We need a hand pipette for biology and clinical labs: one channel, adjustable from 10 to 100 µL, with disposable tips, and only the tip may touch the sample. People use these all day and complain about sore thumbs and settings that drift when the thing gets knocked. Plan on 50,000 a year at under €30 each to build, with one of our own tips in the box.

Errors must stay inside ISO 8655 for this size (0.8 µL systematic, 0.3 µL random), and the setting must read to 0.5 µL or finer. Thumb travel 13 mm at most, and no more than 8 N for the normal stroke. Then a step of at least 5 N that you can feel before the extra push that clears the last drop, never over 18 N. Throwing a tip off should take under 40 N. Users push tips on with 50 N and will lean 100 N on any control. Keep it under 130 g and 30 mm wide in the hand, easy to hold without squeezing, and able to reach the bottom of a tube 100 mm deep with a 14 mm bore. It works at 4 to 40 °C and gets wiped with 70% ethanol. Whatever sits near the sample must come off without tools and survive 20 minutes of steam at 121 °C. Labs also want to scan each unit into their calibration records.

Tips are the usual 200 µL size: 5.2 mm bore at the mouth, narrowing 0.07 mm per mm, with a collar 7 mm across and 10 mm high, hung in 5.8 mm rack holes. Our matching cone is 4.75 mm at its end, widens at the same rate for 10 mm and seats 7 mm deep. We're a plastics moulder with a small bar-turning section. The toolroom won't do moulded threads finer than 0.75 mm pitch, and final assembly is six people at benches.

**Design reasoning**

**Stroke, thumb and microlitres**

Only the tip may touch the sample, so a piston moves a cushion of air and the air moves the liquid. The piston's diameter comes first. At 3 mm, 100 µL needs 14 mm of stroke, already past the 13 mm limit. At 6 mm the stroke is 3.5 mm, but 0.2 µL is then only 7 µm of travel. I take 4.02 mm: its area is 12.69 mm², so 8 mm displaces 101.5 µL. The extra 1.5 µL is for the cushion. A full tip holds a column standing some 26 mm above the sample, which pulls about 0.26 kPa, and 0.7 mL of air stretches by 0.7 × 0.26/101, or nearly 2 µL. Calibration trims the rest.

A lead of 0.8 mm makes one turn 10 µL, which suits a decimal counter. Fifty ticks on the first wheel give 0.2 µL each, or 16 µm. A scale on the button alone would be cheaper, but with nine turns in the range it can't show which turn it is on. So there are three wheels, with pinions carrying between them.

The volume screw climbs in a lead nut and takes a stop plug with it. The plunger rod's hexagon turns the screw but slides through it, and its shoulder rests under the plug, so the plug sets where the stroke starts. The plug has its own 0.75 mm thread in the screw, held by a squeezed O-ring. Turning it calibrates the unit at 0.75 × 12.69 = 9.5 µL a turn.

Plug adjustment moves the whole scale; it can't correct a wrong pitch. A lead thread moulded in plastic with 0.5% of shrinkage error would be 36 µm out over the 7.2 mm range, or 0.46 µL, more than half the allowance. So the screw is turned brass and the nut turned stainless. The cost aim decides how much more is metal: only the nut, 8 mm long, and the cylinder around it is moulded in PBT-GF30 with the nut as its insert. A steel cylinder would also add about 30 g and break the mass limit.

**Two stops the thumb can tell apart**

The return spring has 0.7 mm wire, a mean diameter of 8.7 mm and 14 coils. With G at 77 GPa its rate is 77,000 × 0.24/(8 × 658 × 14) = 0.25 N/mm. It starts at 3.1 N at 100 µL and reaches 5.2 N after 8 mm. With up to 1 N of seal drag, the thumb feels 6.2 N at most.

At the end of that stroke a steel disc on the rod, the pull piece, lands on a sliding bottom stop. A blow-out spring of 0.8 N/mm, compressed 7.5 mm, holds this stop up with 6 N, and that is the step. Three more millimetres push out 38 µL of air, and the total is then 5.9 + 8.4 + 1 = 15.3 N. A ring magnet in the bottom stop draws the disc just before it lands, which lightens the thumb and sharpens the step. It must stay weaker than the return spring or the plunger would stick down, so it sits in a screwed holder and is set on the bench.

**Holding the setting**

A permanent friction brake would need no lever, but whatever resists a knock would also resist every adjustment. I use a collet instead. A lever turns a 2 mm pitch lock screw through 45°, which lowers a 30° cone by 0.25 mm and closes the jaws 0.14 mm a side onto a knurl on the volume screw. They are moulded 0.12 mm open, so unlocked they let go.

**Getting the tip off**

A sleeve round the counter would eject on centre, but it would cover the reading window and widen the grip. I run a 4 mm stainless rod down the front, 16.5 mm off the axis, to an arm round the shaft. The grip becomes an oval, about 25 mm wide and 36 mm deep. The arm rests 1.5 mm above the tip's collar and travels 6 mm. A rubber ring softens the end of its stroke.

**What goes in the steam**

Steaming the whole handle would rule out PC-ABS for the body and let steam in among the counter, tag and magnet. I split the product at a hand nut. Below it are a PVDF shaft, PP nut and arm, a 316 stainless piston with a PVDF cap, an FKM lip seal and a PPSU seal retainer. The handle stays PC-ABS and is only wiped.

The seal mustn't shift. Its ring is 51 mm² in area, so 0.02 mm of creep is 1 µL. The return spring therefore stands on a retainer that lands on a shelf in the shaft, with 0.25 mm to spare under the rubber. Only the rubber's grip on the shaft keeps it out of that gap, worth 13 µL, so this grip must be shown to exceed the piston's drag. The passage below the piston narrows to 1.5 mm to keep the cushion small.

**Making it at 50,000 a year**

Most pieces are moulded, with draft on their long faces. The body needs a long core and slides, and the shaft's cavity has no seam on the tip cone. The toolroom's limit sets the plug's and magnet holder's threads at 0.75 mm; the others are coarser. Rods, piston, volume screw, lead nut, pull piece and the PTFE bush are turned. Wheels are acetal and pinions nylon, so unlike plastics mesh. O-rings, clips, washer, pinion pin, magnet and a 12 mm RFID disc, stuck inside the hook, are bought.

Six people at about 1,700 hours a year have 12 minutes for each unit, so the large joints snap. The counter goes together on its cylinder, then the volume screw, plunger and magnet unit. Ejector rod and springs go into the body, the volume unit drops in, and the lock retainer latches over it. Collet, lock screw, ring and ejector button follow, then tag, window, panel and badge. The greased liquid end screws on, the arm snaps on, and the unit is leak-tested and calibrated by weighing water. The plunger button and its glued cap go on last, because the plug is reached from there.

**Check against the brief**

- Range: met; the dial stops at 0 and 110 µL, outside the 10 to 100 asked.
- ISO 8655 errors: to be tested by weighing.
- Reading: met, 0.2 µL against 0.5.
- Setting holds when knocked: to be tested; I estimate 200 N mm of grip.
- Thumb travel: met, 11 mm at 100 µL and 11.8 mm at the 110 µL stop; 13 mm is allowed.
- Stroke force, step and peak: met by calculation at 6.2, 6 and 15.3 N, for at most 8, at least 5 and at most 18 N.
- Ejection under 40 N: to be tested; I estimate 33 N after a 45 N push, so 3.6 + 29.4 × 50/45 = 36 N after the brief's 50 N, and a jammed tip may need 100 N. Ergonomic advice is nearer 20 N, which this conical seat won't give. It's inside the brief's limit but may strain thumbs over a day's work, so users must try it for that long before release; if it does, the ejector needs leverage.
- 100 N on the plunger: to be tested. The body's six ribs take 100/(1.26 × (4 × 1.05 + 2 × 0.55)) = 15 MPa when the flats on the bottom stop's flange lie over two of them, but the button bears on only 1.9 mm² of rod shoulder, about 50 MPa, which is near the limit of PC-ABS. The button must be made to bear on the rod's end too.
- 100 N on the ejector: to be tested. Direct stresses are low, but the offset puts 1.65 N m into the arm, so the arm's strength, and the 4 mm rod's, has to be worked out for that.
- 100 N on the lock lever: missed by calculation. Pressed down 4.5 mm beyond the ring, its 6 × 2.3 mm root sees 450/(6 × 2.3²/6) = 85 MPa, and PC-ABS yields near 55. The lever must be thickened, then tested.
- 50 N to seat a tip: to be tested. I estimate that the shaft buckles near 100 N if the handle sways; its slenderness is the price of reaching into tubes.
- Mass: met, 118 g against 130.
- Width: met, about 26.5 mm against 30.
- Tube: met; the lowest 100 mm stays within about 11.5 mm, and the bore is 14.
- Holding without squeezing: a hook reaching 43 mm behind the axis hangs on the index finger; to be tested with users.
- Ethanol and 4 to 40 °C: to be tested, above all on PC-ABS.
- Steam: the liquid end and arm come off by hand; repeated cycles to be tested. The piston needs fresh grease afterwards.
- Only the tip touches the sample: met in normal use; 100 µL fills the tip to about 29 mm, and the shaft ends at 45.5 mm.
- Tip fit: met, 0.04 mm of press at 7 mm depth; our tip's ribs are 5.7 mm across and pass the rack hole.
- Scanning: provided by the tag; reading range to be tested.
- Moulded threads: met, none under 0.75 mm.
- Assembly time: to be tested. Pockets and flats 0.5 to 0.6 mm deep keep gate vestiges clear of their neighbours, which saves trimming them flush.
- €30: not costed; pieces and labour must be priced before release. The moulded cylinder, the snaps and the ordinary plastic in the handle serve it.

design.py (build123d, millimetres) builds the pieces and their assembly, and ends with product, the parts list, where each made piece names the folder of its shop programs. Its other words: bodies: what moves as one, the first standing still; joins: how the copies of a body hold; joints: a tree, each at 0 in the pose drawn; stops: copies that meet at the end of a range; couples: gears, screws, belts and cables; followers: pushed along until they touch; springs: their two ends; order: each copy with the way it comes from, and how far; show: about six seconds of the product at work; stands: false if it is held, hung or bolted down; pushed: stays until it is moved on; yearly: how many are made in a year; spec: the ratings, loads, sizes and flows of such a product. Part 1 of 2:

FILE: design.py
"""Manual single-channel air-displacement pipette, 10 to 100 uL, set to 100 uL and locked."""
import math
from functools import cache

from build123d import *


DRAFT = 0.01  # mm a mm, on long moulded faces
SHUT_OFF = 0.06  # mm a mm, where the halves of a mould shut on each other along the pull
GATE_W, GATE_SUNK, GATE_FLAT = 1.2, 0.6, 0.5  # pockets and flats that keep a gate's vestige clear of the neighbours
SUB = Mode.SUBTRACT
ON_BASE = (Align.CENTER, Align.CENTER, Align.MIN)

# Metering: a turn is 10 uL; the piston displaces 1.5% more, which the stretch of the air cushion takes
PISTON_D, PISTON_L, PITCH, TURNS, OVERRUN, BLOW_OUT = 4.02, 45.5, 0.8, 10, 1, 3
STROKE = PITCH * TURNS

# Tip 200 and tip cone 200: taper 0.07 on the diameter, seated 7 deep with 0.04 of press
TIP_L, TIP_MOUTH, TIP_COLLAR_D, TIP_COLLAR_L, TIP_RIB_L, TIP_RIBS = 52.5, 5.2, 7, 10, 5, 8
CONE_D, CONE_L, CONE_TAPER, CONE_SEAT = 4.75, 10, 0.07, 7
TIP_HOLE = 5.8  # tip hole 200, which the ribs pass

# Handle; heights are from the body's underside, the hook points to +y
BODY_Z, FLOOR = 169, 2
GRIP_R, NOSE_Y, NOSE_RAKE, NOSE_WALL, SIDE_WALL, PANEL_WALL = 12.25, 21.5, 0.028, 1.8, 3, 1.4
HOOK_Y, HOOK_SLOPE, CROWN, ROOM_FLAT = 42, 0.1, 1.8, 5
CREST = [(-27, 70.3), (-21, 70.5), (-17, 71.5), (-14.6, 75), (-12.9, 80.5), (-10.9, 86.5), (-7.6, 92), (-2.5, 95.3), (5, 97.1), (12, 98.4), (21, 100.7), (32, 102.6), (48, 103.2)]
SEAM = [(-2.6, 77), (-1.3, 85), (2, 89.7), (8, 93.4), (15, 96), (22, 97.6)]
PANEL_ROWS = [(0, 77, 13.2, 75, 12.92), (0.3, 86, 14.6, 81, 13), (4, 92, 17.6, 86, 13), (12, 96, 22, 89.3, 12.8), (21, 98.5, 27, 90.6, 12.7),
              (30, 100, 32.5, 89.6, 13.2), (38, 101, 38.5, 87.2, 14), (46, 102, 45, 84.5, 15)]  # middle y, z; keel y, z; half width
CATCH, CATCH_Y = 0.5, 0.2  # ledges that hold the grip panel
BADGE_W, BADGE_L, BADGE_T, BADGE_H, BADGE_SUNK = 5.5, 63, 0.25, 32.5, 0.9
TONGUE_W, TONGUE_L, TONGUE_Y = 6, 3.5, 20.2
WINDOW_W, WINDOW_L, WINDOW_H, WINDOW_Y, WINDOW_FLARE, WINDOW_RIM = 7, 18, 65.5, 7, 0.35, 1.2
TAG_D, TAG_T, TAG_Y = 12, 1, 30
SPIGOT_D, SPIGOT_L, SPIGOT_PITCH, NUT_L, NUT_GAP = 20, 10, 1, 14.3, 0.5  # thread
SEAT_H, SEAT_CONE, SEAT_PRESS, FLOOR_HOLE = 17.5, 15, 0.04, 11
RIB_W, RIB_ANGLES, KEY_H, CORNER_R, FLOOR_R = 1.5, (0, 60, 120, 180, 235, 305), 2.5, 0.8, 0.6

# Volume unit
DECK_H, CAGE_H, CYLINDER_R, CYLINDER_BORE = 39, 57, 9.6, 15.8
LEAD_D, LEAD_NUT_D, LEAD_NUT_L, ANCHOR_D, ANCHOR_W, ANCHOR_AT = 8, 12, 8, 10.8, 1.5, 3.5
SCREW_L, SCREW_COLLAR_D, SCREW_COLLAR_AT, SCREW_COLLAR_L, SCREW_BORE, SCREW_HEX_L = 46, 8.5, 18.5, 9, 5, 12
SLOT_W, SLOT_L, SLOT_R, RELIEF_D, RELIEF_W = 2, 24, 3.2, 6.9, 1.5
CIRCLIP_SHAFT, CIRCLIP_GROOVE, CIRCLIP_T, CIRCLIP_GROOVE_W = 7, 6.7, 0.8, 0.9  # DIN 471
PLUG_D, PLUG_L, PLUG_IN, PLUG_SLOT, FINE, TAPPED_L, TAP_DRILLED_L = 6, 14.5, 14, 1.2, 0.75, 17, 19
PLUG_THREAD_L, PLUG_RING_D, PLUG_CORD, PLUG_RING_AT, GLAND_D, GLAND_L = 9.5, 5, 1, 11, 6.6, 6
ROD_D, ROD_L, ROD_IN, HEX_AF, HEX_PLAY, HEX_FROM, HEX_TO = 3, 113.5, 14, 4, 0.2, 32, 72.5
BLADE_T, BLADE_L, BLADE_DETENT = 1.8, 11, 1.7
PULL_D, PULL_T, PULL_BORE, PULL_SEAT = 14, 2.5, 3.5, 3.53
STOP_L, STOP_FLANGE, STOP_BORE, STOP_FLOOR, HOLDER_D, HOLDER_L, HOLDER_NECK = 12.5, 1.5, 11.4, 4, 8, 11.5, 6.4
MAGNET_D, MAGNET_BORE, MAGNET_T, BUSH_D, BUSH_L, ORING_D, ORING_CORD = 8, 4, 1.5, 5, 4.5, 9, 1.5

# Counter: two teeth turn a pinion a quarter turn, and that the next wheel one digit
MODULE, WHEEL_TEETH, PINION_TEETH, PINION_FACE, PINION_STEP, PINION_H, PINION_PLAY = 0.75, 20, 8, 3.6, 1.5, 3.3, 0.4
TOOTH_PLAY = {WHEEL_TEETH: 0.24, PINION_TEETH: 0.08}
DRUM_R, WHEEL_STEP, GEAR_T, CARRY_T, TICK_L, HUB_D, PIN_D, PIN_L = 8, 6, 1.3, 1.6, 1.2, 11, 1.5, 20
WHEEL_PLAY, COLLAR_PLAY, RACE_R, WAIST_H, PIN_SUNK, DRIVE_TAB_H, WHEEL_GATE_H = 0.1, 0.05, 6.8, 8.5, 1, 2.8, 2
PINION_Y, CARRY_ANGLE = -MODULE * (WHEEL_TEETH + PINION_TEETH) / 2, 360 / WHEEL_TEETH - 90

# Volume lock
RETAINER_H, RETAINER_FRONT, BARB, BARB_W, BARB_H, BARB_RAKE, LATCH_H = 22, 10.8, 0.75, 4, 2.3, 20, 2.5  # barbs
LOCK_D, LOCK_PITCH, LOCK_L, LOCK_SWING, LOCK_THREAD, RETAINER_THREAD, SPLINE_R, BEAD_H = 16, 2, 20.5, 45, (0, 12.5), (4.5, 17.5), 6.6, 1
COLLET_L, COLLET_BASE, COLLET_BORE, JAW_L, JAW_R, JAW_CONE, JAW_PRESS, LOCK_CONE_L = 7, 1.2, 9, 1.6, 5.45, 30, 0.015, 2.2
JAW_OPEN, GRIP_L, WEDGE_W, WEDGE_R, LOCK_FLOOR, TAB_W, TAB_L = 0.12, 13, 2, 6.2, 1.5, 3, 5
RING_R, RING_T, WING_R, LEVER_R, LEVER_W, LEVER_H, LEVER_ANGLE = 11, 4.5, 13.6, 18, 6, 2.1, -12
SNAP_ROOM = 0.25  # between the seated ring and the lock screw's beads
LOCK_ROOM, LOCK_SPARE, LUG_L, LUG_FROM, LUG_ARC = 0.9, 50, 3.9, 110, 20  # room for the ring to turn on and come down until the collet grips
BUTTON_R, BUTTON_L, BUTTON_WIDEST, CAP_R, CAP_IN = 9.7, 17, 13.8, 7, 1.5

# Plunger button and ejector arm pull off by hand: two fingers each, whose beads lie in a groove of the rod
DETENT_DEEP, DETENT_LAND, DETENT_LEAD, BEAD_PLAY, FINGER_L, PUSH_FIT = 0.35, 0.5, 30, 0.05, 4, 0.02

# Liquid end
FLANGE_T, SEAL_AT, SEAL_D, SEAL_L, SEAL_POCKET, SEAL_COVER, PISTON_IN = 2, 94.2, 9, 3.6, 3.85, 1.5, 8
PASSAGE_D, PASSAGE_WAIST, CHAMBER_AT, CHAMBER_D, BARREL_BORE, SPRING_GUIDE = 1.5, 34, 70, 4.4, 10.2, 7.8

# Ejector
EJECT_Y, EJECT_TRAVEL, EJECT_GAP, THUMB_L, THUMB_HEAD = -16.5, 6, 1.5, 28, 23
THUMB_GAP = 0.65  # behind the button, room for its gate's vestige
EJECT_ROD_D, EJECT_ROD_L, EJECT_ROD_IN, EJECT_DETENT, WELL_FLOOR, WELL_RIM = 4, 102, 10, 5.5, 14, 36
CLIP_D, CLIP_T, GROOVE_D, GROOVE_W, WASHER_T, DAMPER_T = 7, 0.6, 3.2, 0.65, 0.5, 1.5  # DIN 6799 and ISO 7092
CLAW_W, CLAW_T, CLAW_GAP = 2, 1.65, 0.8  # the arm's fingers
SADDLE_Y, SADDLE_PLAY, SADDLE_LEAD = -15, 0.1, 0.5  # the rod's upper bearing, on the lock retainer
SPUR_ROWS = [(90, 7.8, 7.8), (94, 8.9, 10.2), (98, 9.9, 14.6), (102, 11, 19.2), (106, 11.8, 21), (110.5, 12.1, 21.4), (115.7, 12.25, 21.5)]  # z, half width, nose
ARM_CUT = [(-10.8, 116), (-10.4, 105, 6), (1.5, 92, 8), (15, 88), (15, 116)]  # leaves the arm open round the nut

# Heights in the product
SHAFT_Z, ARM_Z = TIP_L - CONE_SEAT, TIP_L + EJECT_GAP
SHAFT_L, ARM_L = BODY_Z - SPIGOT_L - SHAFT_Z, BODY_Z - 0.3 - ARM_Z
NUT_Z = BODY_Z - NUT_GAP - NUT_L
CYLINDER_Z = BODY_Z + SEAT_H
DECK_Z, RETAINER_Z = CYLINDER_Z + DECK_H, CYLINDER_Z + CAGE_H
SCREW_Z = DECK_Z + STROKE - SCREW_COLLAR_AT
CIRCLIP_AT = DECK_Z - LEAD_NUT_L - OVERRUN * PITCH - CIRCLIP_T - SCREW_Z
LEAD_FROM = CIRCLIP_AT + CIRCLIP_GROOVE_W
PLUG_Z = SCREW_Z + SCREW_L - PLUG_IN
ROD_Z = PLUG_Z - HEX_TO
PULL_Z, BUTTON_Z = ROD_Z + HEX_FROM - PULL_T, ROD_Z + ROD_L - ROD_IN
STOP_Z = PULL_Z - STROKE - STOP_L
COLLET_Z, LOCK_Z, RING_Z = RETAINER_Z + LOCK_FLOOR, RETAINER_Z + 6, RETAINER_Z + RETAINER_H + 2
DISH_FLOOR = LOCK_Z + LOCK_L - SNAP_ROOM - RING_Z
SEAL_Z, PISTON_CAP_Z = SHAFT_Z + SEAL_AT, ROD_Z - 2 - PISTON_IN
EJECT_ROD_Z, WASHER_Z = BODY_Z - 1 - EJECT_ROD_IN, BODY_Z + WELL_RIM + EJECT_TRAVEL
CLIP_Z = (BODY_Z - CLIP_T, WASHER_Z + WASHER_T + DAMPER_T)
THUMB_Z = EJECT_ROD_Z + EJECT_ROD_L - (THUMB_L - 4)

# Springs: wire, outside, active coils, free length, lower seat, upper seat
RETURN_SPRING = (0.7, 9.4, 14, 40, SEAL_Z + SEAL_POCKET + SEAL_COVER, PISTON_CAP_Z + PISTON_IN)
BLOW_OUT_SPRING = (0.9, 14, 3.5, 21.5, BODY_Z + FLOOR, CYLINDER_Z - STOP_FLANGE)
EJECTOR_SPRING = (0.5, 5.5, 12, 35, BODY_Z + WELL_FLOOR, WASHER_Z)


def polygon(plane, *points):
    """A sketch through points (u, v), or (u, v, corner radius)."""
    with BuildSketch(plane) as sketch:
        Polygon(*[p[:2] for p in points], align=None)
        for p in points:
            if len(p) == 3:
                fillet(sketch.vertices().sort_by_distance((*p[:2], 0))[0], p[2])
    return sketch.sketch


def spin(*points, at=(0, 0), mode=Mode.ADD):
    """Revolves a profile of (radius, height) points about an upright axis."""
    return revolve(Pos(*at) * polygon(Plane.XZ, *points), Axis((*at, 0), (0, 0, 1)), mode=mode)


def post(r, z0, z1, at=(0, 0), mode=Mode.ADD):
    """A round boss or hole with draft: radius r at z0, narrowing toward z1."""
    return spin((0, z0), (r, z0), (r - DRAFT * abs(z1 - z0), z1), (0, z1), at=at, mode=mode)


def block(x, y, z, mode=Mode.ADD):
    """A box between pairs of coordinates."""
    with Locations((x[0], y[0], z[0])):
        return Box(x[1] - x[0], y[1] - y[0], z[1] - z[0], align=Align.MIN, mode=mode)


def gate_flat(r, z0, z1):
    """A flat on the +x side of a rim of radius r, on which the gate lies."""
    return block((r - GATE_FLAT, r + 1), (-r, r), (z0, z1), SUB)


def tube(outside, bore, height):
    with BuildPart() as part:
        spin((bore / 2, 0), (outside / 2, 0), (outside / 2, height), (bore / 2, height))
    return part.part


def o_ring(bore, cord):
    with BuildPart() as part:
        Torus((bore + cord) / 2, cord / 2)
    return part.part


def detent(r, z, end):
    """The section of a groove or bead at height z on radius r: it holds at 45 degrees toward the rod's end (1 above, -1 below), and leads in from the other side."""
    root, half, over = r - DETENT_DEEP, DETENT_LAND / 2, DETENT_DEEP + 0.1
    return [(root + over, z + end * (half + over)), (root, z + end * half), (root, z - end * half), (root + over, z - end * (half + over / math.tan(math.radians(DETENT_LEAD))))]


def egg(z, half, nose, flat=0, hook=None):
    """The handle's section: flat sides and half an ellipse to the nose; behind, a half round or the hook's outline."""
    with BuildSketch(Plane.XY.offset(z)) as sketch:
        with BuildLine():
            EllipticalCenterArc((0, -flat), half, nose - flat, start_angle=180, arc_size=180)
            for x in (-half, half) if flat else ():
                Line((x, -flat), (x, 0))
            if hook:
                side = [(half, 0), (half - 0.35, hook - 27), (half - 2.1, hook - 12), (half - 6.3, hook - 2.8)]
                Spline(*side, (0, hook), *[(-x, y) for x, y in side[::-1]], tangents=[(0, 1), (0, -1)])
            else:
                CenterArc((0, 0), half, 0, 180)
        make_face()
    return sketch.sketch.face()


def grip_r(h):
    return GRIP_R + DRAFT * h


def nose_y(h):
    return NOSE_Y + NOSE_RAKE * h


@cache
def envelope(wall=0):
    return Solid.make_loft([egg(h, grip_r(h) - wall, nose_y(h) - wall, hook=HOOK_Y + DRAFT * h - wall).outer_wire() for h in (-6, 110)])


@cache
def body_room(top=130):
    return Solid.make_loft([egg(h, grip_r(h) - SIDE_WALL, nose_y(h) - NOSE_WALL, ROOM_FLAT).outer_wire() for h in (FLOOR, top)])


@cache
def behind_seam():
    """All that lies on the grip panel's side of the seam."""
    y, z = SEAM[-1]
    with BuildPart() as part:
        with BuildSketch(Plane.YZ):
            with BuildLine():
                Spline(*SEAM, tangents=[(0.012, 1), (1, HOOK_SLOPE)])
                Polyline(SEAM[-1], (y + 50, z + 50 * HOOK_SLOPE), (y + 50, -30), (-3.9, -30), SEAM[0])
            make_face()
        extrude(amount=40, both=True)
    return part.part


def catches(play):
    """Flats on the body's sides, which end in a ledge; the grip panel fills them."""
    with BuildPart() as part:
        for h in (-1, 95):
            with BuildSketch(Plane.XY.offset(h)):
                with Locations((grip_r(h) - PANEL_WALL - 0.15 - CATCH + play, CATCH_Y - DRAFT * h - 3 * play)):
                    Rectangle(4, 8, align=(Align.MIN, Align.MAX))
        loft()
        mirror(about=Plane.YZ)
    return part.part


def badge_plane():
    """The floor of the badge's recess."""
    return Plane((0, BADGE_SUNK - nose_y(BADGE_H), BADGE_H), (1, 0, 0), (0, -1, -NOSE_RAKE))


def window_outline(rim):
    with BuildSketch(Plane.XZ.offset(-WINDOW_Y)) as sketch:
        with Locations((0, WINDOW_H)):
            RectangleRounded(WINDOW_W + 2 * rim, WINDOW_L + 2 * rim, 1.5 + rim)
    return sketch.sketch


def window_seat(play, mode=Mode.ADD):
    """The flared opening in which the window is glued."""
    return loft([Pos(0, y, 0) * window_outline(play + WINDOW_FLARE * y) for y in (0, 6)], mode=mode)


def grip_cone(inset, mode):
    return spin((0, -1), (grip_r(-1) - inset, -1), (grip_r(104) - inset, 104), (0, 104), mode=mode)


def make_body():
    with BuildPart() as crest:  # the crowned top, from the ejector's notch to the hook's end
        for x, drop in ((-15, CROWN), (0, 0), (15, CROWN)):
            with BuildSketch(Plane((x, 0, -drop), (0, 1, 0), (1, 0, 0))):
                with BuildLine():
                    Spline(*CREST)
                    Polyline(CREST[-1], (CREST[-1][0], -10), (CREST[0][0], -10), CREST[0])
                make_face()
        loft()
    with BuildPart() as back:  # the tube under the grip panel
        grip_cone(PANEL_WALL + 0.15, Mode.ADD)
        add(catches(0), mode=SUB)
    with BuildPart() as rebate:
        add(behind_seam())
        add(back.part, mode=SUB)
    with BuildPart() as below:  # leaves the tongue under the badge
        block((-20, 20), (-30, 50), (-10, 0))
        with BuildSketch(Plane.XZ.offset(TONGUE_Y)):
            RectangleRounded(TONGUE_W, 2 * TONGUE_L, 2.5)
        extrude(amount=5, mode=SUB)
    stop, seat, cone = SEAT_H - STOP_FLANGE - BLOW_OUT, CYLINDER_R - DRAFT * DECK_H - SEAT_PRESS, math.tan(math.radians(SEAT_CONE))
    with BuildPart() as seats:  # cut from the ribs: the second stop, and the cone into which the latched retainer wedges the cylinder's foot
        spin((0, FLOOR), (7.3, FLOOR), (7.45, stop), (8.7, stop), (8.75, SEAT_H - 0.5), (seat - 0.5 * cone, SEAT_H - 0.5), (seat + 0.6 * cone, SEAT_H + 0.6), (0, SEAT_H + 0.6))
        block((-2, 2), (-10, -7.5), (0, SEAT_H + 1), SUB)  # spares the key
    with BuildPart() as room:  # the hollow, less what stands in it
        add(body_room())
        with BuildSketch(Plane.XY.offset(1)):
            for angle in RIB_ANGLES:
                with PolarLocations(7, 1, angle):
                    Rectangle(10, RIB_W, align=(Align.MIN, Align.CENTER))
        extrude(amount=SEAT_H - 0.5, taper=math.degrees(DRAFT), mode=SUB)
        with BuildSketch(Plane.XY.offset(1)):  # keys the cylinder
            with Locations((0, -8.55)):
                Rectangle(RIB_W, 4.5, align=(Align.CENTER, Align.MAX))
        extrude(amount=SEAT_H + KEY_H - 1, taper=math.degrees(DRAFT), mode=SUB)
        post(4.8, 1, WELL_RIM, at=(0, EJECT_Y), mode=SUB)  # well for the ejector spring
        upright = [e for e in room.edges() if stop < e.bounding_box().size.Z < WELL_RIM]
        fillet([e for e in upright if e.center().Y < -seat], CORNER_R)  # where the long ribs, the key and the well meet the wall and each other
        fillet(room.edges().group_by(Axis.Z)[0], FLOOR_R)
        add(seats.part)
    with BuildPart() as part:
        add(envelope())
        add(crest.part, mode=Mode.INTERSECT)
        fillet([e for e in part.edges() if e.bounding_box().min.Z > 60], 1.1)
        add(rebate.part, mode=SUB)
        add(below.part, mode=SUB)
        add(room.part, mode=SUB)
        post(3.1, WELL_RIM, WELL_FLOOR, at=(0, EJECT_Y), mode=SUB)
        post(EJECT_ROD_D / 2 + 0.25, 0, WELL_FLOOR, at=(0, EJECT_Y), mode=SUB)
        spin((7.6, -SPIGOT_L), (SPIGOT_D / 2, -SPIGOT_L), (SPIGOT_D / 2, 0), (7.5, 0))
        post(FLOOR_HOLE / 2, 0, FLOOR, mode=SUB)
        window_seat(0.03, SUB)
        block((-1.5, 1.5), (WINDOW_Y, 15), (WINDOW_H - WINDOW_L / 2 - WINDOW_RIM - GATE_SUNK, WINDOW_H), SUB)  # clears the window's gate
        latch = RETAINER_Z - BODY_Z + LATCH_H
        block((-15, 15), (-BARB_W / 2 - 0.03, BARB_W / 2 + 0.03), (latch - LATCH_H - 0.5, latch), SUB)  # latch windows
        with BuildSketch(badge_plane()):
            SlotOverall(BADGE_L + 0.4, BADGE_W + 0.4, rotation=90)
        extrude(amount=3, mode=SUB)
    return part.part


@cache
def panel_form(wall=0):
    """The grip, which bends over into the hook's underside."""
    straight = [(0, h, grip_r(h) - 0.1, h, grip_r(h) - 0.1) for h in range(-2, 70, 10)]
    with BuildPart() as part:
        for y, z, keel_y, keel_z, half in straight + PANEL_ROWS:
            depth = Vector(0, keel_y - y, keel_z - z)
            oval = [((half - wall) * math.sin(k * math.pi / 12), (depth.length - wall) * math.cos(k * math.pi / 12), 0) for k in range(-8, 9)]
            with BuildSketch(Plane((0, y, z), (1, 0, 0), Vector(1, 0, 0).cross(depth))):
                with BuildLine():
                    add(Edge.make_spline(oval, parameters=list(range(17))))
                    Line(oval[0], oval[-1])
                make_face()
        loft()
        add(envelope(wall), mode=Mode.INTERSECT)
    return part.part


def make_grip_panel():
    with BuildPart() as room:
        add(panel_form(PANEL_WALL))
        add(catches(0.05), mode=SUB)
    with BuildPart() as part:
        add(panel_form())
        add(behind_seam(), mode=Mode.INTERSECT)
        block((-20, 20), (-20, 20), (-5, 0), SUB)
        add(room.part, mode=SUB)
        extrude(window_outline(0.1), -10, mode=SUB)
    return part.part


def make_window():
    with BuildPart() as flange:
        window_seat(0)
        extrude(window_outline(WINDOW_RIM), -10, mode=Mode.INTERSECT)
        grip_cone(PANEL_WALL + 0.15, Mode.INTERSECT)
    with BuildPart() as part:
        extrude(window_outline(0), -10)
        grip_cone(0.2, Mode.INTERSECT)
        add(flange.part)
        grip_cone(SIDE_WALL, SUB)
    return part.part


def make_badge():
    with BuildPart() as part:
        with BuildSketch():
            SlotOverall(BADGE_L, BADGE_W, rotation=90)
        extrude(amount=BADGE_T)
    return part.part


def make_rfid_tag():
    return tube(TAG_D, 0, TAG_T)


def make_pinion_pin():
    return tube(PIN_D, 0, PIN_L)


def make_ring_magnet():
    return tube(MAGNET_D, MAGNET_BORE, MAGNET_T)


def make_washer():
    return tube(8, 4.3, WASHER_T)


def make_spring(wire, outside, coils, free, low, high):
    return tube(outside, outside - 2 * wire, high - low)


def make_cylinder():  # moulded round the lead nut; z is 0 on the counter's deck
    r, bore, foot, cage, boss = CYLINDER_R, CYLINDER_BORE / 2, -DECK_H, CAGE_H - DECK_H, 1 - LEAD_NUT_L
    key = RIB_W / 2 - DRAFT * SEAT_H + 0.02
    with BuildPart() as part:
        spin((bore, foot), (r - DRAFT * DECK_H, foot), (r, 0), (r - DRAFT * cage, cage), (DRUM_R + 0.25 + DRAFT * cage, cage), (DRUM_R + 0.25, 0),
             (ANCHOR_D / 2, 0), (ANCHOR_D / 2, boss), (bore - DRAFT * (boss - foot), boss))
        add(Pos(0, 0, -LEAD_NUT_L) * make_lead_nut(), mode=SUB)
        for side, half in ((1, 3.2), (-1, 4.1)):  # openings for reading, and for the pinions
            extrude(polygon(Plane.XZ, (-half, 0), (half, 0), (half + 0.2, cage), (-half - 0.2, cage)), 12, dir=(0, side, 0), mode=SUB)
        spin((LEAD_NUT_D / 2, 0), (RACE_R, 0), (RACE_R, 1.2), (LEAD_NUT_D / 2, 1.2))  # the units wheel runs on this ring
        extrude(polygon(Plane.XZ.offset(-8.3), (-0.8, 0), (0.8, 0), (0.15, 1.3), (-0.15, 1.3)), 1.1, dir=(0, 1, 0))  # pointer
        notch = [(key + 0.7, foot), (key, foot + 0.8), (key, foot + KEY_H + 0.6)]  # finds the body's key
        extrude(polygon(Plane.XZ, *notch, *[(-x, z) for x, z in notch[::-1]]), 12, dir=(0, -1, 0), mode=SUB)
        block((-2.5, 2.5), (PINION_Y - 2.2, -8.5), (-2, 0))
        post(2, 0, PINION_H, at=(0, PINION_Y))
        with Locations((0, PINION_Y, -PIN_SUNK)):
            Cylinder(PIN_D / 2 + 0.02, PIN_L, align=ON_BASE, mode=SUB)
    return part.part


def make_lead_nut():  # its knurl and groove anchor it in the cylinder
    with BuildPart() as part:
        add(tube(LEAD_NUT_D, LEAD_D, LEAD_NUT_L))
        add(Pos(0, 0, ANCHOR_AT) * tube(LEAD_NUT_D + 1, ANCHOR_D, ANCHOR_W), mode=SUB)
    return part.part


def make_volume_screw():  # collar and circlip end the range, both on the lead nut; the collet bites a fine straight knurl on the top GRIP_L
    r, collar, low, high = LEAD_D / 2, SCREW_COLLAR_D / 2, SCREW_COLLAR_AT, SCREW_COLLAR_AT + SCREW_COLLAR_L
    end, groove, gland = CIRCLIP_SHAFT / 2, CIRCLIP_GROOVE / 2, GLAND_D / 2
    with BuildPart() as part:
        spin((0, 0), (end - 0.2, 0), (end, 0.2), (end, CIRCLIP_AT), (groove, CIRCLIP_AT), (groove, LEAD_FROM), (end, LEAD_FROM), (r, LEAD_FROM + r - end),
             (r, low - RELIEF_W), (RELIEF_D / 2, low - RELIEF_W), (RELIEF_D / 2, low), (collar, low), (collar, high), (r, high),
             (r, SCREW_L - 0.2), (r - 0.2, SCREW_L), (gland + 0.2, SCREW_L), (gland, SCREW_L - 0.2), (gland, SCREW_L - GLAND_L), (PLUG_D / 2, SCREW_L - GLAND_L - 0.2),
             (PLUG_D / 2, SCREW_L - TAPPED_L), ((PLUG_D - FINE) / 2, SCREW_L - TAPPED_L), ((PLUG_D - FINE) / 2, SCREW_L - TAP_DRILLED_L),
             (SCREW_BORE / 2, SCREW_L - TAP_DRILLED_L - 0.1), (SCREW_BORE / 2, SCREW_HEX_L), (0, SCREW_HEX_L - 1.5))
        with BuildSketch():
            RegularPolygon((HEX_AF + HEX_PLAY) / 2, 6, major_radius=False)
        extrude(amount=SCREW_HEX_L, mode=SUB)
        with BuildSketch(Plane.YZ.offset(SLOT_R)):
            SlotOverall(2 * SLOT_L, SLOT_W, rotation=90)
        extrude(amount=2, mode=SUB)
    return part.part


def make_circlip():
    bore = CIRCLIP_GROOVE / 2
    with BuildPart() as part:
        with BuildSketch():
            with Locations((0.3, 0)):
                Circle(bore + 1.1)
            with Locations((-bore - 1.1, 0)):
                RectangleRounded(3.4, 5.2, 1)
            Circle(bore, mode=SUB)
            Rectangle(8, 0.8, align=(Align.MAX, Align.CENTER), mode=SUB)
            with Locations((-bore - 1.5, 1.5), (-bore - 1.5, -1.5)):
                Circle(0.6, mode=SUB)
        extrude(amount=CIRCLIP_T)
    return part.part


def make_stop_plug():  # turned by its slot to calibrate, with the button off; its top is the rod's upper bearing
    r, head, neck, low, high = PLUG_D / 2, GLAND_D / 2 - 0.05, PLUG_RING_D / 2, PLUG_RING_AT - 0.65 * PLUG_CORD, PLUG_RING_AT + 0.65 * PLUG_CORD
    with BuildPart() as part:
        spin((0, 0), (r, 0), (r, PLUG_THREAD_L), (head, PLUG_THREAD_L), (head, low), (neck, low), (neck, high), (head, high), (head, PLUG_L), (0, PLUG_L))
        post(ROD_D / 2 + 0.18, 0, PLUG_L, mode=SUB)
        block((-4, 4), (-0.5, 0.5), (PLUG_L - PLUG_SLOT, PLUG_L), SUB)
    return part.part


def make_plug_o_ring():  # squeezed 20% in the volume screw, it keeps the calibration
    return o_ring(PLUG_RING_D, PLUG_CORD)


def teeth(count, tip, angles):
    """Involute teeth at the given angles, on their root circle."""
    pitch_r = MODULE * count / 2
    base, root = pitch_r * math.cos(math.radians(20)), pitch_r - 1.25 * MODULE
    unwound = lambda r: math.tan(math.acos(base / r)) - math.acos(base / r)
    half = lambda r: (math.pi * MODULE / 2 - TOOTH_PLAY[count]) / (2 * pitch_r) + unwound(pitch_r) - unwound(max(r, base))
    flank = [(r * math.cos(half(r)), r * math.sin(half(r))) for r in (root - 0.2, base, (base + tip) / 2, tip)]
    other = [(x, -y) for x, y in flank]
    with BuildSketch() as tooth:
        with BuildLine():
            ThreePointArc(*flank[1:])
            ThreePointArc(*other[1:])
            Line(flank[3], other[3])
            Polyline(flank[1], flank[0], other[0], other[1])
        make_face()
    with BuildSketch() as sketch:
        Circle(root)
        add([Rot(0, 0, angle) * tooth.face() for angle in angles])
    return sketch.sketch


def wheel(place, ticks):  # place 0 is the units
    step, driven, carries = 360 / WHEEL_TEETH, place > 0, place < 2
    bore, hub, waist = HUB_D / 2 + WHEEL_PLAY - DRAFT * WHEEL_STEP * (place - 1), 3 * WHEEL_STEP - 0.3, SCREW_COLLAR_D / 2 + COLLAR_PLAY
    low, top = (0, GEAR_T, GEAR_T + 0.5)[place], WHEEL_STEP - 0.2 - CARRY_T * carries
    with BuildPart() as part:
        spin((0, low), (DRUM_R, low), (DRUM_R, top), (0, top))
        with Locations((0, 0, low)), PolarLocations(DRUM_R, ticks, 90 + step * driven):  # tens and hundreds are read between two ticks
            Box(0.3, 0.3, TICK_L, align=ON_BASE, mode=SUB)
        if driven:
            extrude(teeth(WHEEL_TEETH, DRUM_R + 0.1, [step * (k + 0.5) for k in range(WHEEL_TEETH)]), low)
        if carries:  # the notch between the two teeth lets the pinion's long tooth through
            with BuildSketch(Plane.XY.offset(top - PINION_STEP)):
                with PolarLocations(DRUM_R, 1, CARRY_ANGLE):
                    Rectangle(4, 2.2)
                add(teeth(WHEEL_TEETH, DRUM_R + 0.1, [step * k - 90 for k in (0.5, 1.5)]), mode=SUB)
            extrude(amount=PINION_STEP, mode=SUB)
            extrude(Pos(0, 0, top) * teeth(WHEEL_TEETH, DRUM_R + 0.1, [step * k - 90 for k in (0.5, 1.5)]), CARRY_T)
        Cylinder(DRUM_R, WHEEL_STEP, align=ON_BASE, mode=Mode.INTERSECT)  # the teeth end flush with the drum
        if carries:  # the gate's pocket lies under the notch, below the pinion
            with Locations((0, 0, WHEEL_GATE_H)), PolarLocations(DRUM_R, 1, CARRY_ANGLE):
                Box(2 * GATE_SUNK, GATE_W, PINION_STEP, align=ON_BASE, mode=SUB)
        if driven:
            post(bore, 0, WHEEL_STEP, mode=SUB)
        else:  # the units wheel runs on the deck's ring and the screw's collar; it has the hub for the other two, and the tab for the screw's slot
            post(HUB_D / 2 + DRAFT * (WHEEL_STEP - top), top, hub)
            spin((0, 0), (waist + DRAFT * WAIST_H, 0), (waist, WAIST_H), (waist + DRAFT * (hub - WAIST_H), hub), (0, hub), mode=SUB)
            spin((5.6, 0), (RACE_R + WHEEL_PLAY, 0), (RACE_R + WHEEL_PLAY, 1.8), (5.7, 1.8), mode=SUB)
            block((SLOT_R + 0.1, 5), (0.025 - SLOT_W / 2, SLOT_W / 2 - 0.025), (0, DRIVE_TAB_H))
    return part.part


def make_units_wheel():
    return wheel(0, 50)


def make_tens_wheel():
    return wheel(1, 10)


def make_hundreds_wheel():
    return wheel(2, 10)


def make_carry_pinion():  # between carries its long teeth ride on the drum, and the short ones stay above it
    tip, step = MODULE * (PINION_TEETH / 2 + 1), 360 / PINION_TEETH
    with BuildPart() as part:
        extrude(teeth(PINION_TEETH, tip, [step * k for k in range(1, PINION_TEETH, 2)]), PINION_STEP)
        extrude(Pos(0, 0, PINION_STEP) * teeth(PINION_TEETH, tip, [step * k for k in range(PINION_TEETH)]), PINION_FACE - PINION_STEP)
        Cylinder(1.8, WHEEL_STEP, align=ON_BASE)
        Cylinder(PIN_D / 2 + 0.04, WHEEL_STEP, align=ON_BASE, mode=SUB)
    return part.part


def sector(z, start, angle):
    """A wedge of the lock's stop, from an angle anticlockwise."""
    return polygon(Plane.XY.offset(z), (0, 0), *[(20 * math.cos(math.radians(a)), 20 * math.sin(math.radians(a))) for a in (start, start + angle)])


def make_lock_retainer():
    h = RETAINER_Z - BODY_Z
    half, top, rim = grip_r(h) - SIDE_WALL - 0.1, RETAINER_H, RING_Z - LOCK_ROOM - RETAINER_Z
    key, pin = DECK_Z + PINION_H + 2 * WHEEL_STEP + PINION_PLAY - RETAINER_Z, PIN_D / 2 + 0.03
    saddle = EJECT_ROD_D / 2 + SADDLE_PLAY
    rise = (BARB + 0.1) * math.tan(math.radians(BARB_RAKE))
    with BuildPart() as barbs:  # their raked backs draw the unit down on its seat as the body's sides close
        loft([egg(z, half + out, nose_y(h), ROOM_FLAT) for z, out in ((0, -0.1), (BARB_H - 0.4, BARB), (BARB_H, BARB), (BARB_H + rise, -0.1))], ruled=True)
        block((-15, 15), (-BARB_W / 2, BARB_W / 2), (0, top), Mode.INTERSECT)
    with BuildPart() as spur:  # fills the cylinder's front opening, holds the pin, and keeps the ejector rod off the pinions
        extrude(polygon(Plane.XZ.offset(6), (-3.6, key), (3.6, key), (4.25, key + 0.7), (4.27, 0), (-4.27, 0), (-4.25, key + 0.7)), -PINION_Y - 3.8, dir=(0, -1, 0))
        post(DRUM_R + 0.3, key, 0, mode=SUB)
        block((-4.27, 4.27), (SADDLE_Y, -10), (0, BARB_H))
        spin((0, 0), (saddle + SADDLE_LEAD, 0), (saddle, SADDLE_LEAD), (saddle, BARB_H), (0, BARB_H), at=(0, EJECT_Y), mode=SUB)
    with BuildPart() as part:
        loft([egg(z, half - DRAFT * abs(z - BARB_H), nose_y(h) - NOSE_WALL - 0.1 - 0.02 * z, ROOM_FLAT) for z in (0, BARB_H, top)], ruled=True)
        extrude(polygon(Plane.YZ, (-RETAINER_FRONT - 0.2, 0), (-RETAINER_FRONT - 0.2, BARB_H), (-RETAINER_FRONT, top - 1.2), (1.4 - RETAINER_FRONT, top), (-25, top), (-25, 0)), 15, both=True, mode=SUB)
        for x in (-4.5, 4.5):  # two fine lines across the bevel
            with Locations(Location((x, 0.7 - RETAINER_FRONT, top - 0.6), (40, 0, 0))):
                Box(0.4, 4, 0.4, mode=SUB)
        post(9.3, top, rim)
        extrude(sector(rim - LUG_L, LUG_FROM + LEVER_ANGLE - LOCK_SPARE, LOCK_SPARE + LUG_ARC + LOCK_SWING), LUG_L, mode=SUB)  # ends the lever's swing, and leaves room for wear
        add([barbs.part, spur.part])
        spin((0, 0), (LEAD_D / 2 + 0.2, 0), (LEAD_D / 2 + 0.2, LOCK_FLOOR), (6.8, LOCK_FLOOR), (6.9, RETAINER_THREAD[0]), *[(LOCK_D / 2, z) for z in RETAINER_THREAD], (LOCK_D / 2 + 0.05, top + 2), (0, top + 2), mode=SUB)
        for sides in ((2 * WEDGE_R + 0.4, WEDGE_W), (WEDGE_W, 2 * WEDGE_R + 0.4)):  # notches for the collet's wedges
            Box(*sides, LOCK_FLOOR, align=ON_BASE, mode=SUB)
        spin((0, key), (pin + 0.6, key), (pin, key + 0.7), (pin, 1.2), (0, 1.2), at=(0, PINION_Y), mode=SUB)
        for x in (-6.7, 6.7):  # cored corners
            post(1.4, 0, top - 3, at=(x, -8.2), mode=SUB)
    return part.part


def collet_bore(spread):
    """The bore up to the jaws, as (radius, height); it tapers along the slits."""
    r, throat = COLLET_BORE / 2, COLLET_L - JAW_L - 1
    return [(r + DRAFT * (LOCK_FLOOR + COLLET_BASE), -LOCK_FLOOR), (r, COLLET_BASE), (r - SHUT_OFF * (throat - COLLET_BASE), throat), (LEAD_D / 2 - 0.02 + spread, throat + 0.6)]


def make_collet(spread=0):  # drawn locked, its jaws squeezed between cone and volume screw; free, they spread by JAW_OPEN
    bore, r, jaw, base = collet_bore(spread), JAW_R + JAW_PRESS + spread, COLLET_L - JAW_L, COLLET_BASE
    root, tip = WEDGE_W / 2 + 0.04, WEDGE_W / 2 - 0.1
    with BuildPart() as part:
        Cylinder(6.7, base, align=ON_BASE)
        spin((0, base), (JAW_R + 0.2, base), (r, jaw), (r - JAW_L * math.tan(math.radians(JAW_CONE)), COLLET_L), (0, COLLET_L))
        for plane in (Plane.XZ, Plane.YZ):  # slits, and wedges that the cone's thrust seats in the retainer without play
            extrude(polygon(plane, (-0.55, base), (0.55, base), (0.65, COLLET_L), (-0.65, COLLET_L)), 7, both=True, mode=SUB)
            extrude(polygon(plane, (-tip, 0.2 - LOCK_FLOOR), (tip, 0.2 - LOCK_FLOOR), (root, 0), (-root, 0)), WEDGE_R, both=True)
        spin((0, -LOCK_FLOOR), *bore, (bore[-1][0], COLLET_L), (0, COLLET_L), mode=SUB)
    return part.part


def make_lock_screw():  # the ring snaps on and off over two tabs, in one of twelve places, which sets the lever
    r, cone, high, top = LOCK_D / 2, math.tan(math.radians(JAW_CONE)), LOCK_THREAD[1], LOCK_L + BEAD_H
    mouth, flat = JAW_R + cone * (COLLET_Z + COLLET_L - JAW_L - LOCK_Z), SPLINE_R * math.cos(math.pi / 12) - 0.13
    with BuildPart() as part:
        Cylinder(r, high, align=ON_BASE)
        with BuildSketch(Plane.XY.offset(high)):
            RegularPolygon(SPLINE_R, 12, rotation=15)
        extrude(amount=LOCK_L - high, taper=0.6)
        spin((0, LOCK_L), (flat, LOCK_L), (flat - 0.2, top), (0, top))
        bead = [(flat, LOCK_L), (flat + 0.35, LOCK_L + 0.35), (flat - 0.1, top)]
        extrude(polygon(Plane.XZ, *bead, *[(-x, z) for x, z in bead[::-1]]), TAB_W / 2, both=True)
        with Locations(*[(0, side * (TAB_W / 2 + 0.4), LOCK_L - TAB_L) for side in (1, -1)]):
            Box(LOCK_D, 0.8, TAB_L + BEAD_H, align=ON_BASE, mode=SUB)
        spin((0, 0), (mouth, 0), (mouth - cone * LOCK_CONE_L, LOCK_CONE_L), (5.25, top), (0, top), mode=SUB)
    return part.part


def make_lock_ring():
    hub = RING_Z - LOCK_Z - LOCK_THREAD[1]
    x = RING_R ** 2 / WING_R
    y = math.sqrt(RING_R ** 2 - x ** 2)
    with BuildPart() as lever:
        with BuildSketch(Plane.XY.offset(LEVER_H)):
            with Locations((0, LEVER_R / 2)):
                SlotOverall(LEVER_R, LEVER_W, rotation=90)
        extrude(amount=RING_T - LEVER_H - 0.1)
        fillet(lever.edges().group_by(Axis.Z)[-1], 1.8)
    with BuildPart() as lug:
        post(9.3, 0, -LUG_L)
        extrude(sector(-LUG_L, LUG_FROM, LUG_ARC), LUG_L, mode=Mode.INTERSECT)
    with BuildPart() as part:
        with BuildSketch() as sketch:
            with BuildLine():
                for s in (1, -1):
                    ThreePointArc((x, s * y), (0, s * RING_R), (-x, s * y))
                    FilletPolyline((s * x, y), (s * WING_R, 0), (s * x, -y), radius=2)
            make_face()
        extrude(amount=RING_T)
        fillet(part.edges().group_by(Axis.Z)[-1], 0.5)
        with BuildSketch():  # clears the rising hook
            with Locations((0, RING_R)):
                Rectangle(2 * WING_R, 12.5)
            Circle(9.4, mode=SUB)
        extrude(amount=LOCK_ROOM, mode=SUB)
        add([lever.part, lug.part])
        post(LOCK_D / 2 - 0.15, 0, -hub)
        spin((0, DISH_FLOOR), (SPLINE_R + 0.3, DISH_FLOOR), (9.4, 3.4), (9.9, RING_T + 0.1), (0, RING_T + 0.1), mode=SUB)
        with BuildSketch(Plane.XY.offset(-hub)):
            RegularPolygon(SPLINE_R - 0.05, 12, rotation=15)
        extrude(amount=hub + 3, taper=0.6, mode=SUB)
    return part.part


def make_plunger_rod():  # hexagon, the blade that the button turns, and a knurl under the pull piece
    r, seat = ROD_D / 2, PULL_SEAT / 2
    with BuildPart() as part:
        spin((0, 0), (r - 0.3, 0), (r, 0.3), (r, HEX_FROM - PULL_T - 0.3), (seat, HEX_FROM - PULL_T), (seat, HEX_FROM), (r, HEX_FROM), (r, ROD_L - 0.3), (r - 0.3, ROD_L), (0, ROD_L))
        with BuildSketch(Plane.XY.offset(HEX_FROM)):
            RegularPolygon(HEX_AF / 2, 6, major_radius=False)
        extrude(amount=HEX_TO - HEX_FROM)
        spin(*detent(r, ROD_L - BLADE_DETENT, 1), mode=SUB)
        with Locations(*[(0, side * (BLADE_T / 2 + 1), ROD_L - BLADE_L) for side in (1, -1)]):
            Box(2 * ROD_D, 2, BLADE_L, align=ON_BASE, mode=SUB)
    return part.part


def finger_taper(top):
    """The room in which the plunger button's fingers stand, up to a height; it narrows from their roots."""
    half, root = BLADE_T / 2 + PUSH_FIT, ROD_IN - BLADE_DETENT - FINGER_L
    side = [(half, root), (half - SHUT_OFF * (top - root), top)]
    with BuildPart() as part:
        extrude(polygon(Plane.YZ, *side, *[(-y, z) for y, z in side[::-1]]), ROD_D, both=True)
    return part.part


def make_plunger_button():  # sits on the blade's shoulders
    bore, half, seat, bead = ROD_D / 2 + PUSH_FIT, BLADE_T / 2 + PUSH_FIT, BUTTON_L - CAP_IN, ROD_IN - BLADE_DETENT
    root = bead - FINGER_L
    with BuildPart() as finger:
        extrude(polygon(Plane.XZ, (bore, root), (2.75, root), (2.55, bead + 0.9), (bore, bead + 0.9)), half, both=True)
        extrude(polygon(Plane.XZ, *detent(ROD_D / 2 + BEAD_PLAY, bead, 1)), half, both=True)
        add(finger_taper(BUTTON_L), mode=Mode.INTERSECT)
    with BuildPart() as part:
        spin((0, 0), (3.35, 0, 0.6), (3.5, 4, 12), (5.2, 11, 2.5), (BUTTON_R - 0.15, 12, 1.8), (BUTTON_R, BUTTON_WIDEST), (BUTTON_R - 0.3, 15.9, 2.4), (CAP_R + 0.3, BUTTON_L), (CAP_R + 0.05, BUTTON_L),
             (CAP_R + 0.05, seat), (6.2, seat), (6.1, 13.5), (4, 13, 1), (3.5, root), (0, root))
        Cylinder(bore, ROD_IN - BLADE_L, align=ON_BASE, mode=SUB)
        Box(2 * bore, 2 * half, root, align=ON_BASE, mode=SUB)
        with PolarLocations(0, 2):
            add(finger.part)
    return part.part


def make_button_cap():
    with BuildPart() as part:
        with BuildSketch(Plane.XZ):
            with BuildLine():
                RadiusArc((0, CAP_IN + 1), (CAP_R, CAP_IN + 0.1), 28)
                Polyline((CAP_R, CAP_IN + 0.1), (CAP_R, 0), (CAP_R - 1.2, 0), (CAP_R - 1.3, 0.5), (0, 1.1), (0, CAP_IN + 1))
            make_face()
        revolve(axis=Axis.Z)
        spin((0, 0), (0.5, 0), (0.6, CAP_IN), (0, CAP_IN))  # pip for the gate
    return part.part


def make_pull_piece():
    r, bore = PULL_D / 2, PULL_BORE / 2
    with BuildPart() as part:
        spin((bore, 0), (r, 0), (r, PULL_T - 0.3), (r - 0.3, PULL_T), (bore + 0.15, PULL_T), (bore, PULL_T - 0.15))
    return part.part


def make_bottom_stop():
    r, bore, flange = CYLINDER_BORE / 2 - 0.1, STOP_BORE / 2, CYLINDER_Z - STOP_Z
    with BuildPart() as part:
        spin((HOLDER_D / 2, 0), (5.8, 0), (5.85, flange - STOP_FLANGE), (8.5, flange - STOP_FLANGE), (8.5, flange), (r, flange), (r - 0.1, STOP_L),
             (bore + 0.1, STOP_L), (bore, 7), (bore, STOP_FLOOR), (HOLDER_D / 2, STOP_FLOOR))
        block((-9, 9), (-8, 8), (0, STOP_L), Mode.INTERSECT)  # flats, to hold it while the magnet is set
    return part.part


def make_magnet_holder():  # screwed up or down on the bench to set the magnet's pull
    r, head, pocket, floor = HOLDER_D / 2, STOP_BORE / 2 - 0.12, MAGNET_D / 2 + 0.08, HOLDER_L - MAGNET_T
    seat, ledge = BUSH_D / 2 + 0.02, floor - BUSH_L - 0.2
    with BuildPart() as part:
        spin((1.9, 0), (r, 0), (r, STOP_FLOOR + 0.5), (ORING_D / 2, STOP_FLOOR + 0.5), (ORING_D / 2, HOLDER_NECK), (head, HOLDER_NECK), (head - 0.06, HOLDER_L), (pocket, HOLDER_L), (pocket, floor),
             (seat + 0.05, floor), (seat, ledge), (1.8, ledge))
        block((-2.8, 2.8), (-0.5, 0.5), (0, 1.5), SUB)
        gate_flat(head, HOLDER_NECK, HOLDER_L)
    return part.part


def make_bush():  # shut in under the magnet
    return tube(BUSH_D, ROD_D + 0.05, BUSH_L)


def make_o_ring():  # keeps the magnet holder from turning
    return o_ring(ORING_D, ORING_CORD)


def make_piston():  # long enough to stay in the seal when its spring is free; diamond knurl under the cap
    r = PISTON_D / 2
    with BuildPart() as part:
        spin((0, 0), (r - 0.4, 0), (r, 1.1), (r, PISTON_L - 0.3), (r - 0.3, PISTON_L), (0, PISTON_L))
    return part.part


def make_piston_cap():  # its cup centres the piston on the rod's end
    bore, guide, cup, floor = PISTON_D / 2 - 0.04, SPRING_GUIDE / 2, ROD_D / 2 + 0.06, PISTON_IN + 2
    with BuildPart() as part:
        spin((bore, 0), (guide - 0.1, 0), (guide, PISTON_IN), (4.8, PISTON_IN), (4.8, PISTON_IN + 1.2), (3.8, floor + 3), (3.3, floor + 3), (cup, floor + 1.2), (cup, floor),
             (0, floor), (0, PISTON_IN), (bore, PISTON_IN))
    return part.part


def make_lip_seal():  # drawn free: a U-cup whose inner lip bends on the piston, and whose outer leg grips the shaft; greased all over, it goes in as far as its retainer pushes it
    inner, outer, heel = PISTON_D / 2, SEAL_D / 2, SEAL_L - 1
    with BuildPart() as part:
        spin((inner + 0.05, 0.3), (inner + 0.7, 0.3), (inner + 0.95, heel, 0.25), (outer - 0.85, heel, 0.25), (outer - 0.75, 0), (outer, 0), (outer + 0.2, 0.4), (outer + 0.2, 0.8),
             (outer - 0.05, SEAL_L), (inner + 0.15, SEAL_L), (inner + 0.15, heel), (inner - 0.1, 0.7), (inner - 0.1, 0.45))
    return part.part


def make_seal_retainer():  # lands on the shaft's shelf, shuts the seal in and guides the piston
    bore, rim, guide = PISTON_D / 2 + 0.05, BARREL_BORE / 2 - 0.05, SPRING_GUIDE / 2
    with BuildPart() as part:
        spin((bore, 0), (rim, 0), (rim, SEAL_COVER), (guide, SEAL_COVER), (guide - 0.1, 4.5), (guide - 0.6, 4.5), (bore + 0.03, 2.5))
        gate_flat(rim, 0, SEAL_COVER)
    return part.part


def make_shaft():
    top, seal, under = SHAFT_L, SEAL_AT, SHAFT_L - FLANGE_T
    waist, mouth, chamber = PASSAGE_D / 2, PASSAGE_D / 2 + DRAFT * PASSAGE_WAIST, CHAMBER_D / 2
    with BuildPart() as part:
        spin((mouth, 0), (CONE_D / 2, 0, 0.2), ((CONE_D + CONE_TAPER * CONE_L) / 2, CONE_L), (2.75, 11), (3.15, 13), (4, 89.6, 2), (6.7, 95, 2), (6.9, under), (9.1, under), (9.1, top), (7.45, top), (7.35, top + 2),
             (5.35, top + 2), (BARREL_BORE / 2, seal + SEAL_POCKET), (SEAL_D / 2, seal + SEAL_POCKET), (SEAL_D / 2, seal), (chamber + DRAFT * (seal - CHAMBER_AT), seal), (chamber, CHAMBER_AT),
             (mouth, 2 * PASSAGE_WAIST), (waist, PASSAGE_WAIST))
    return part.part


def make_coupling_nut():
    ledge = SHAFT_Z + SHAFT_L - FLANGE_T - NUT_Z
    with BuildPart() as part:
        spin((7.1, 0), (GRIP_R - 0.25, 0, 4.5), (GRIP_R - 0.1, NUT_L), (SPIGOT_D / 2, NUT_L), (SPIGOT_D / 2, ledge + FLANGE_T - NUT_GAP), (9.3, ledge + FLANGE_T - NUT_GAP), (9.25, ledge), (7.1, ledge))
    return part.part

def make_ejector_button():
    top, rear, head = THUMB_L, -RETAINER_FRONT - THUMB_GAP - EJECT_Y, THUMB_HEAD

    def form(z0, z1, half, nose, flat, back, lean):
        with BuildPart() as body:
            loft([Pos(0, -EJECT_Y) * egg(z, half + lean * (z - z0), nose + lean * (z - z0), flat) for z in (z0, z1)])
            extrude(polygon(Plane.YZ, (back, z0), (back + lean * (z1 - z0), z1), (40, z1), (40, z0)), 15, both=True, mode=SUB)
        return body.part

    def slope(drop):
        return Plane((0, rear, top - drop), z_dir=(0, -0.27, 1))

    with BuildPart() as cap:
        add(form(head, top + 2, 9.3, 22.6, 10.5, rear, -0.03))
        split(bisect_by=slope(0), keep=Keep.BOTTOM)
        fillet(cap.faces().sort_by(Axis.Z)[-1].edges(), 1.6)
    with BuildPart() as room:
        add(form(-1, top, 8.35, 19.95, ROOM_FLAT, rear - 1.2, -2.5 * DRAFT))
        split(bisect_by=slope(1.9), keep=Keep.BOTTOM)
    with BuildPart() as part:
        add(form(0, head, 9.55, 21.15, ROOM_FLAT, rear - 0.3, DRAFT))
        add(cap.part)
        add(room.part, mode=SUB)
        extrude(polygon(Plane.XZ.offset(2.5 - rear), (-6.6, -1), (6.6, -1), (6.3, 17), (-6.3, 17)), 4, dir=(0, 1, 0), mode=SUB)  # clears the counter
        post(3.2, top - 2.4, 17)
        for side, high in ((-1, top - 3.5), (1, top - 2.1)):  # tie the boss to the skirt
            extrude(polygon(Plane.XZ.offset(-2 * side), (-1.6, 17), (1.6, 17), (1.75, high), (-1.75, high)), 2, dir=(0, side, 0))
        with Locations((0, 0, 17)):
            Cylinder(EJECT_ROD_D / 2 - 0.04, EJECT_ROD_Z + EJECT_ROD_L - THUMB_Z - 17, align=ON_BASE, mode=SUB)
    return part.part


def make_ejector_rod():  # knurled under the button
    r = EJECT_ROD_D / 2
    with BuildPart() as part:
        spin((0, 0), (r - 0.3, 0), (r, 0.8), (r, EJECT_ROD_L - 0.3), (r - 0.3, EJECT_ROD_L), (0, EJECT_ROD_L))
        spin(*detent(r, EJECT_DETENT, -1), mode=SUB)
        for z in CLIP_Z:
            with Locations((0, 0, z - EJECT_ROD_Z + (CLIP_T - GROOVE_W) / 2)):
                add(tube(EJECT_ROD_D + 1, GROOVE_D, GROOVE_W), mode=SUB)
    return part.part


def make_e_clip():
    with BuildPart() as part:
        add(tube(CLIP_D, GROOVE_D, CLIP_T))
        extrude(polygon(Plane.XY, (0, 1.35), (-1, 1.35), (-4, 2), (-4, -2), (-1, -1.35), (0, -1.35)), CLIP_T, dir=(0, 0, 1), mode=SUB)
    return part.part


def make_damper():  # between clip and washer, it cushions the thumb when the tip lets go
    return o_ring(EJECT_ROD_D, DAMPER_T)


@cache
def arm_room():
    with BuildPart() as part:
        spin((0, -1), (2.92, -1), (2.96, 1.8), (3.37, 3.6), (4.22, 79.4, 2), (7, 84.8, 5), (7.2, 100), (0, 100))
        loft([egg(z + 0.9, half - 1.3, nose - 1.5) for z, half, nose in SPUR_ROWS])
    return part.part


def make_ejector_arm():
    socket, r = EJECT_ROD_Z - ARM_Z, EJECT_ROD_D / 2 + BEAD_PLAY
    mouth, bead, wide, deep = socket + EJECT_ROD_IN, socket + EJECT_DETENT, r + CLAW_T + CLAW_GAP, CLAW_W / 2 + CLAW_GAP
    with BuildPart() as cradle:
        with Locations((0, EJECT_Y, socket)):
            Cylinder(EJECT_ROD_D / 2 + PUSH_FIT, EJECT_ROD_IN, align=ON_BASE)
            Box(2 * wide, CLAW_W + 0.2, EJECT_ROD_IN, align=ON_BASE, mode=SUB)
    with BuildPart() as boss:  # a box whose front and back take the moment of ejecting, with a finger on either side of the rod
        with BuildSketch(Plane((0, EJECT_Y - 1, socket - 8))):
            RectangleRounded(2 * wide + 2.6, 10.2, 2)
        extrude(amount=EJECT_ROD_IN + 8, taper=0.6)
        with Locations((0, EJECT_Y, socket)):
            Box(2 * wide, 2 * deep, EJECT_ROD_IN, align=ON_BASE, mode=SUB)
        block((-r, r), (EJECT_Y, 0), (socket, bead), SUB)  # window under the beads
        ramp = detent(r, bead, -1)[1:]
        for side in (1, -1):
            finger = [(r, socket), (r, ramp[0][1] - DETENT_DEEP), *ramp, (r + CLAW_T - 0.1, ramp[-1][1]), (r + CLAW_T, socket)]
            extrude(polygon(Plane.XZ.offset(-EJECT_Y), *[(side * x, z) for x, z in finger]), CLAW_W / 2, both=True)
        loft([egg(z + 0.4, half - 0.6, nose - 0.7) for z, half, nose in SPUR_ROWS], mode=Mode.INTERSECT)
    with BuildPart() as part:
        spin((0, 0), (4.35, 0, 0.5), (5.2, 78.3, 2), (8.45, 84, 7), (8.6, 98), (0, 98))
        loft([egg(*row) for row in SPUR_ROWS])
        block((-20, 20), (-30, 20), (ARM_L, ARM_L + 5), SUB)
        add(arm_room(), mode=SUB)
        extrude(polygon(Plane.YZ, *ARM_CUT), 15, both=True, mode=SUB)
        add(boss.part)
        add(cradle.part, mode=SUB)
        with BuildSketch(Plane.XZ.offset(TONGUE_Y - 0.25)):  # notch for the body's tongue
            with Locations((0, BODY_Z - ARM_Z)):
                RectangleRounded(TONGUE_W + 0.6, 2 * TONGUE_L + 0.6, 2.8)
        extrude(amount=5, mode=SUB)
        extrude(polygon(Plane.YZ, (3.8, 0.2), (6.3, 0.2, 0.8), (6.3, 8, 1), (3.8, 9.5)), 2, both=True)  # lug at the end
    return part.part
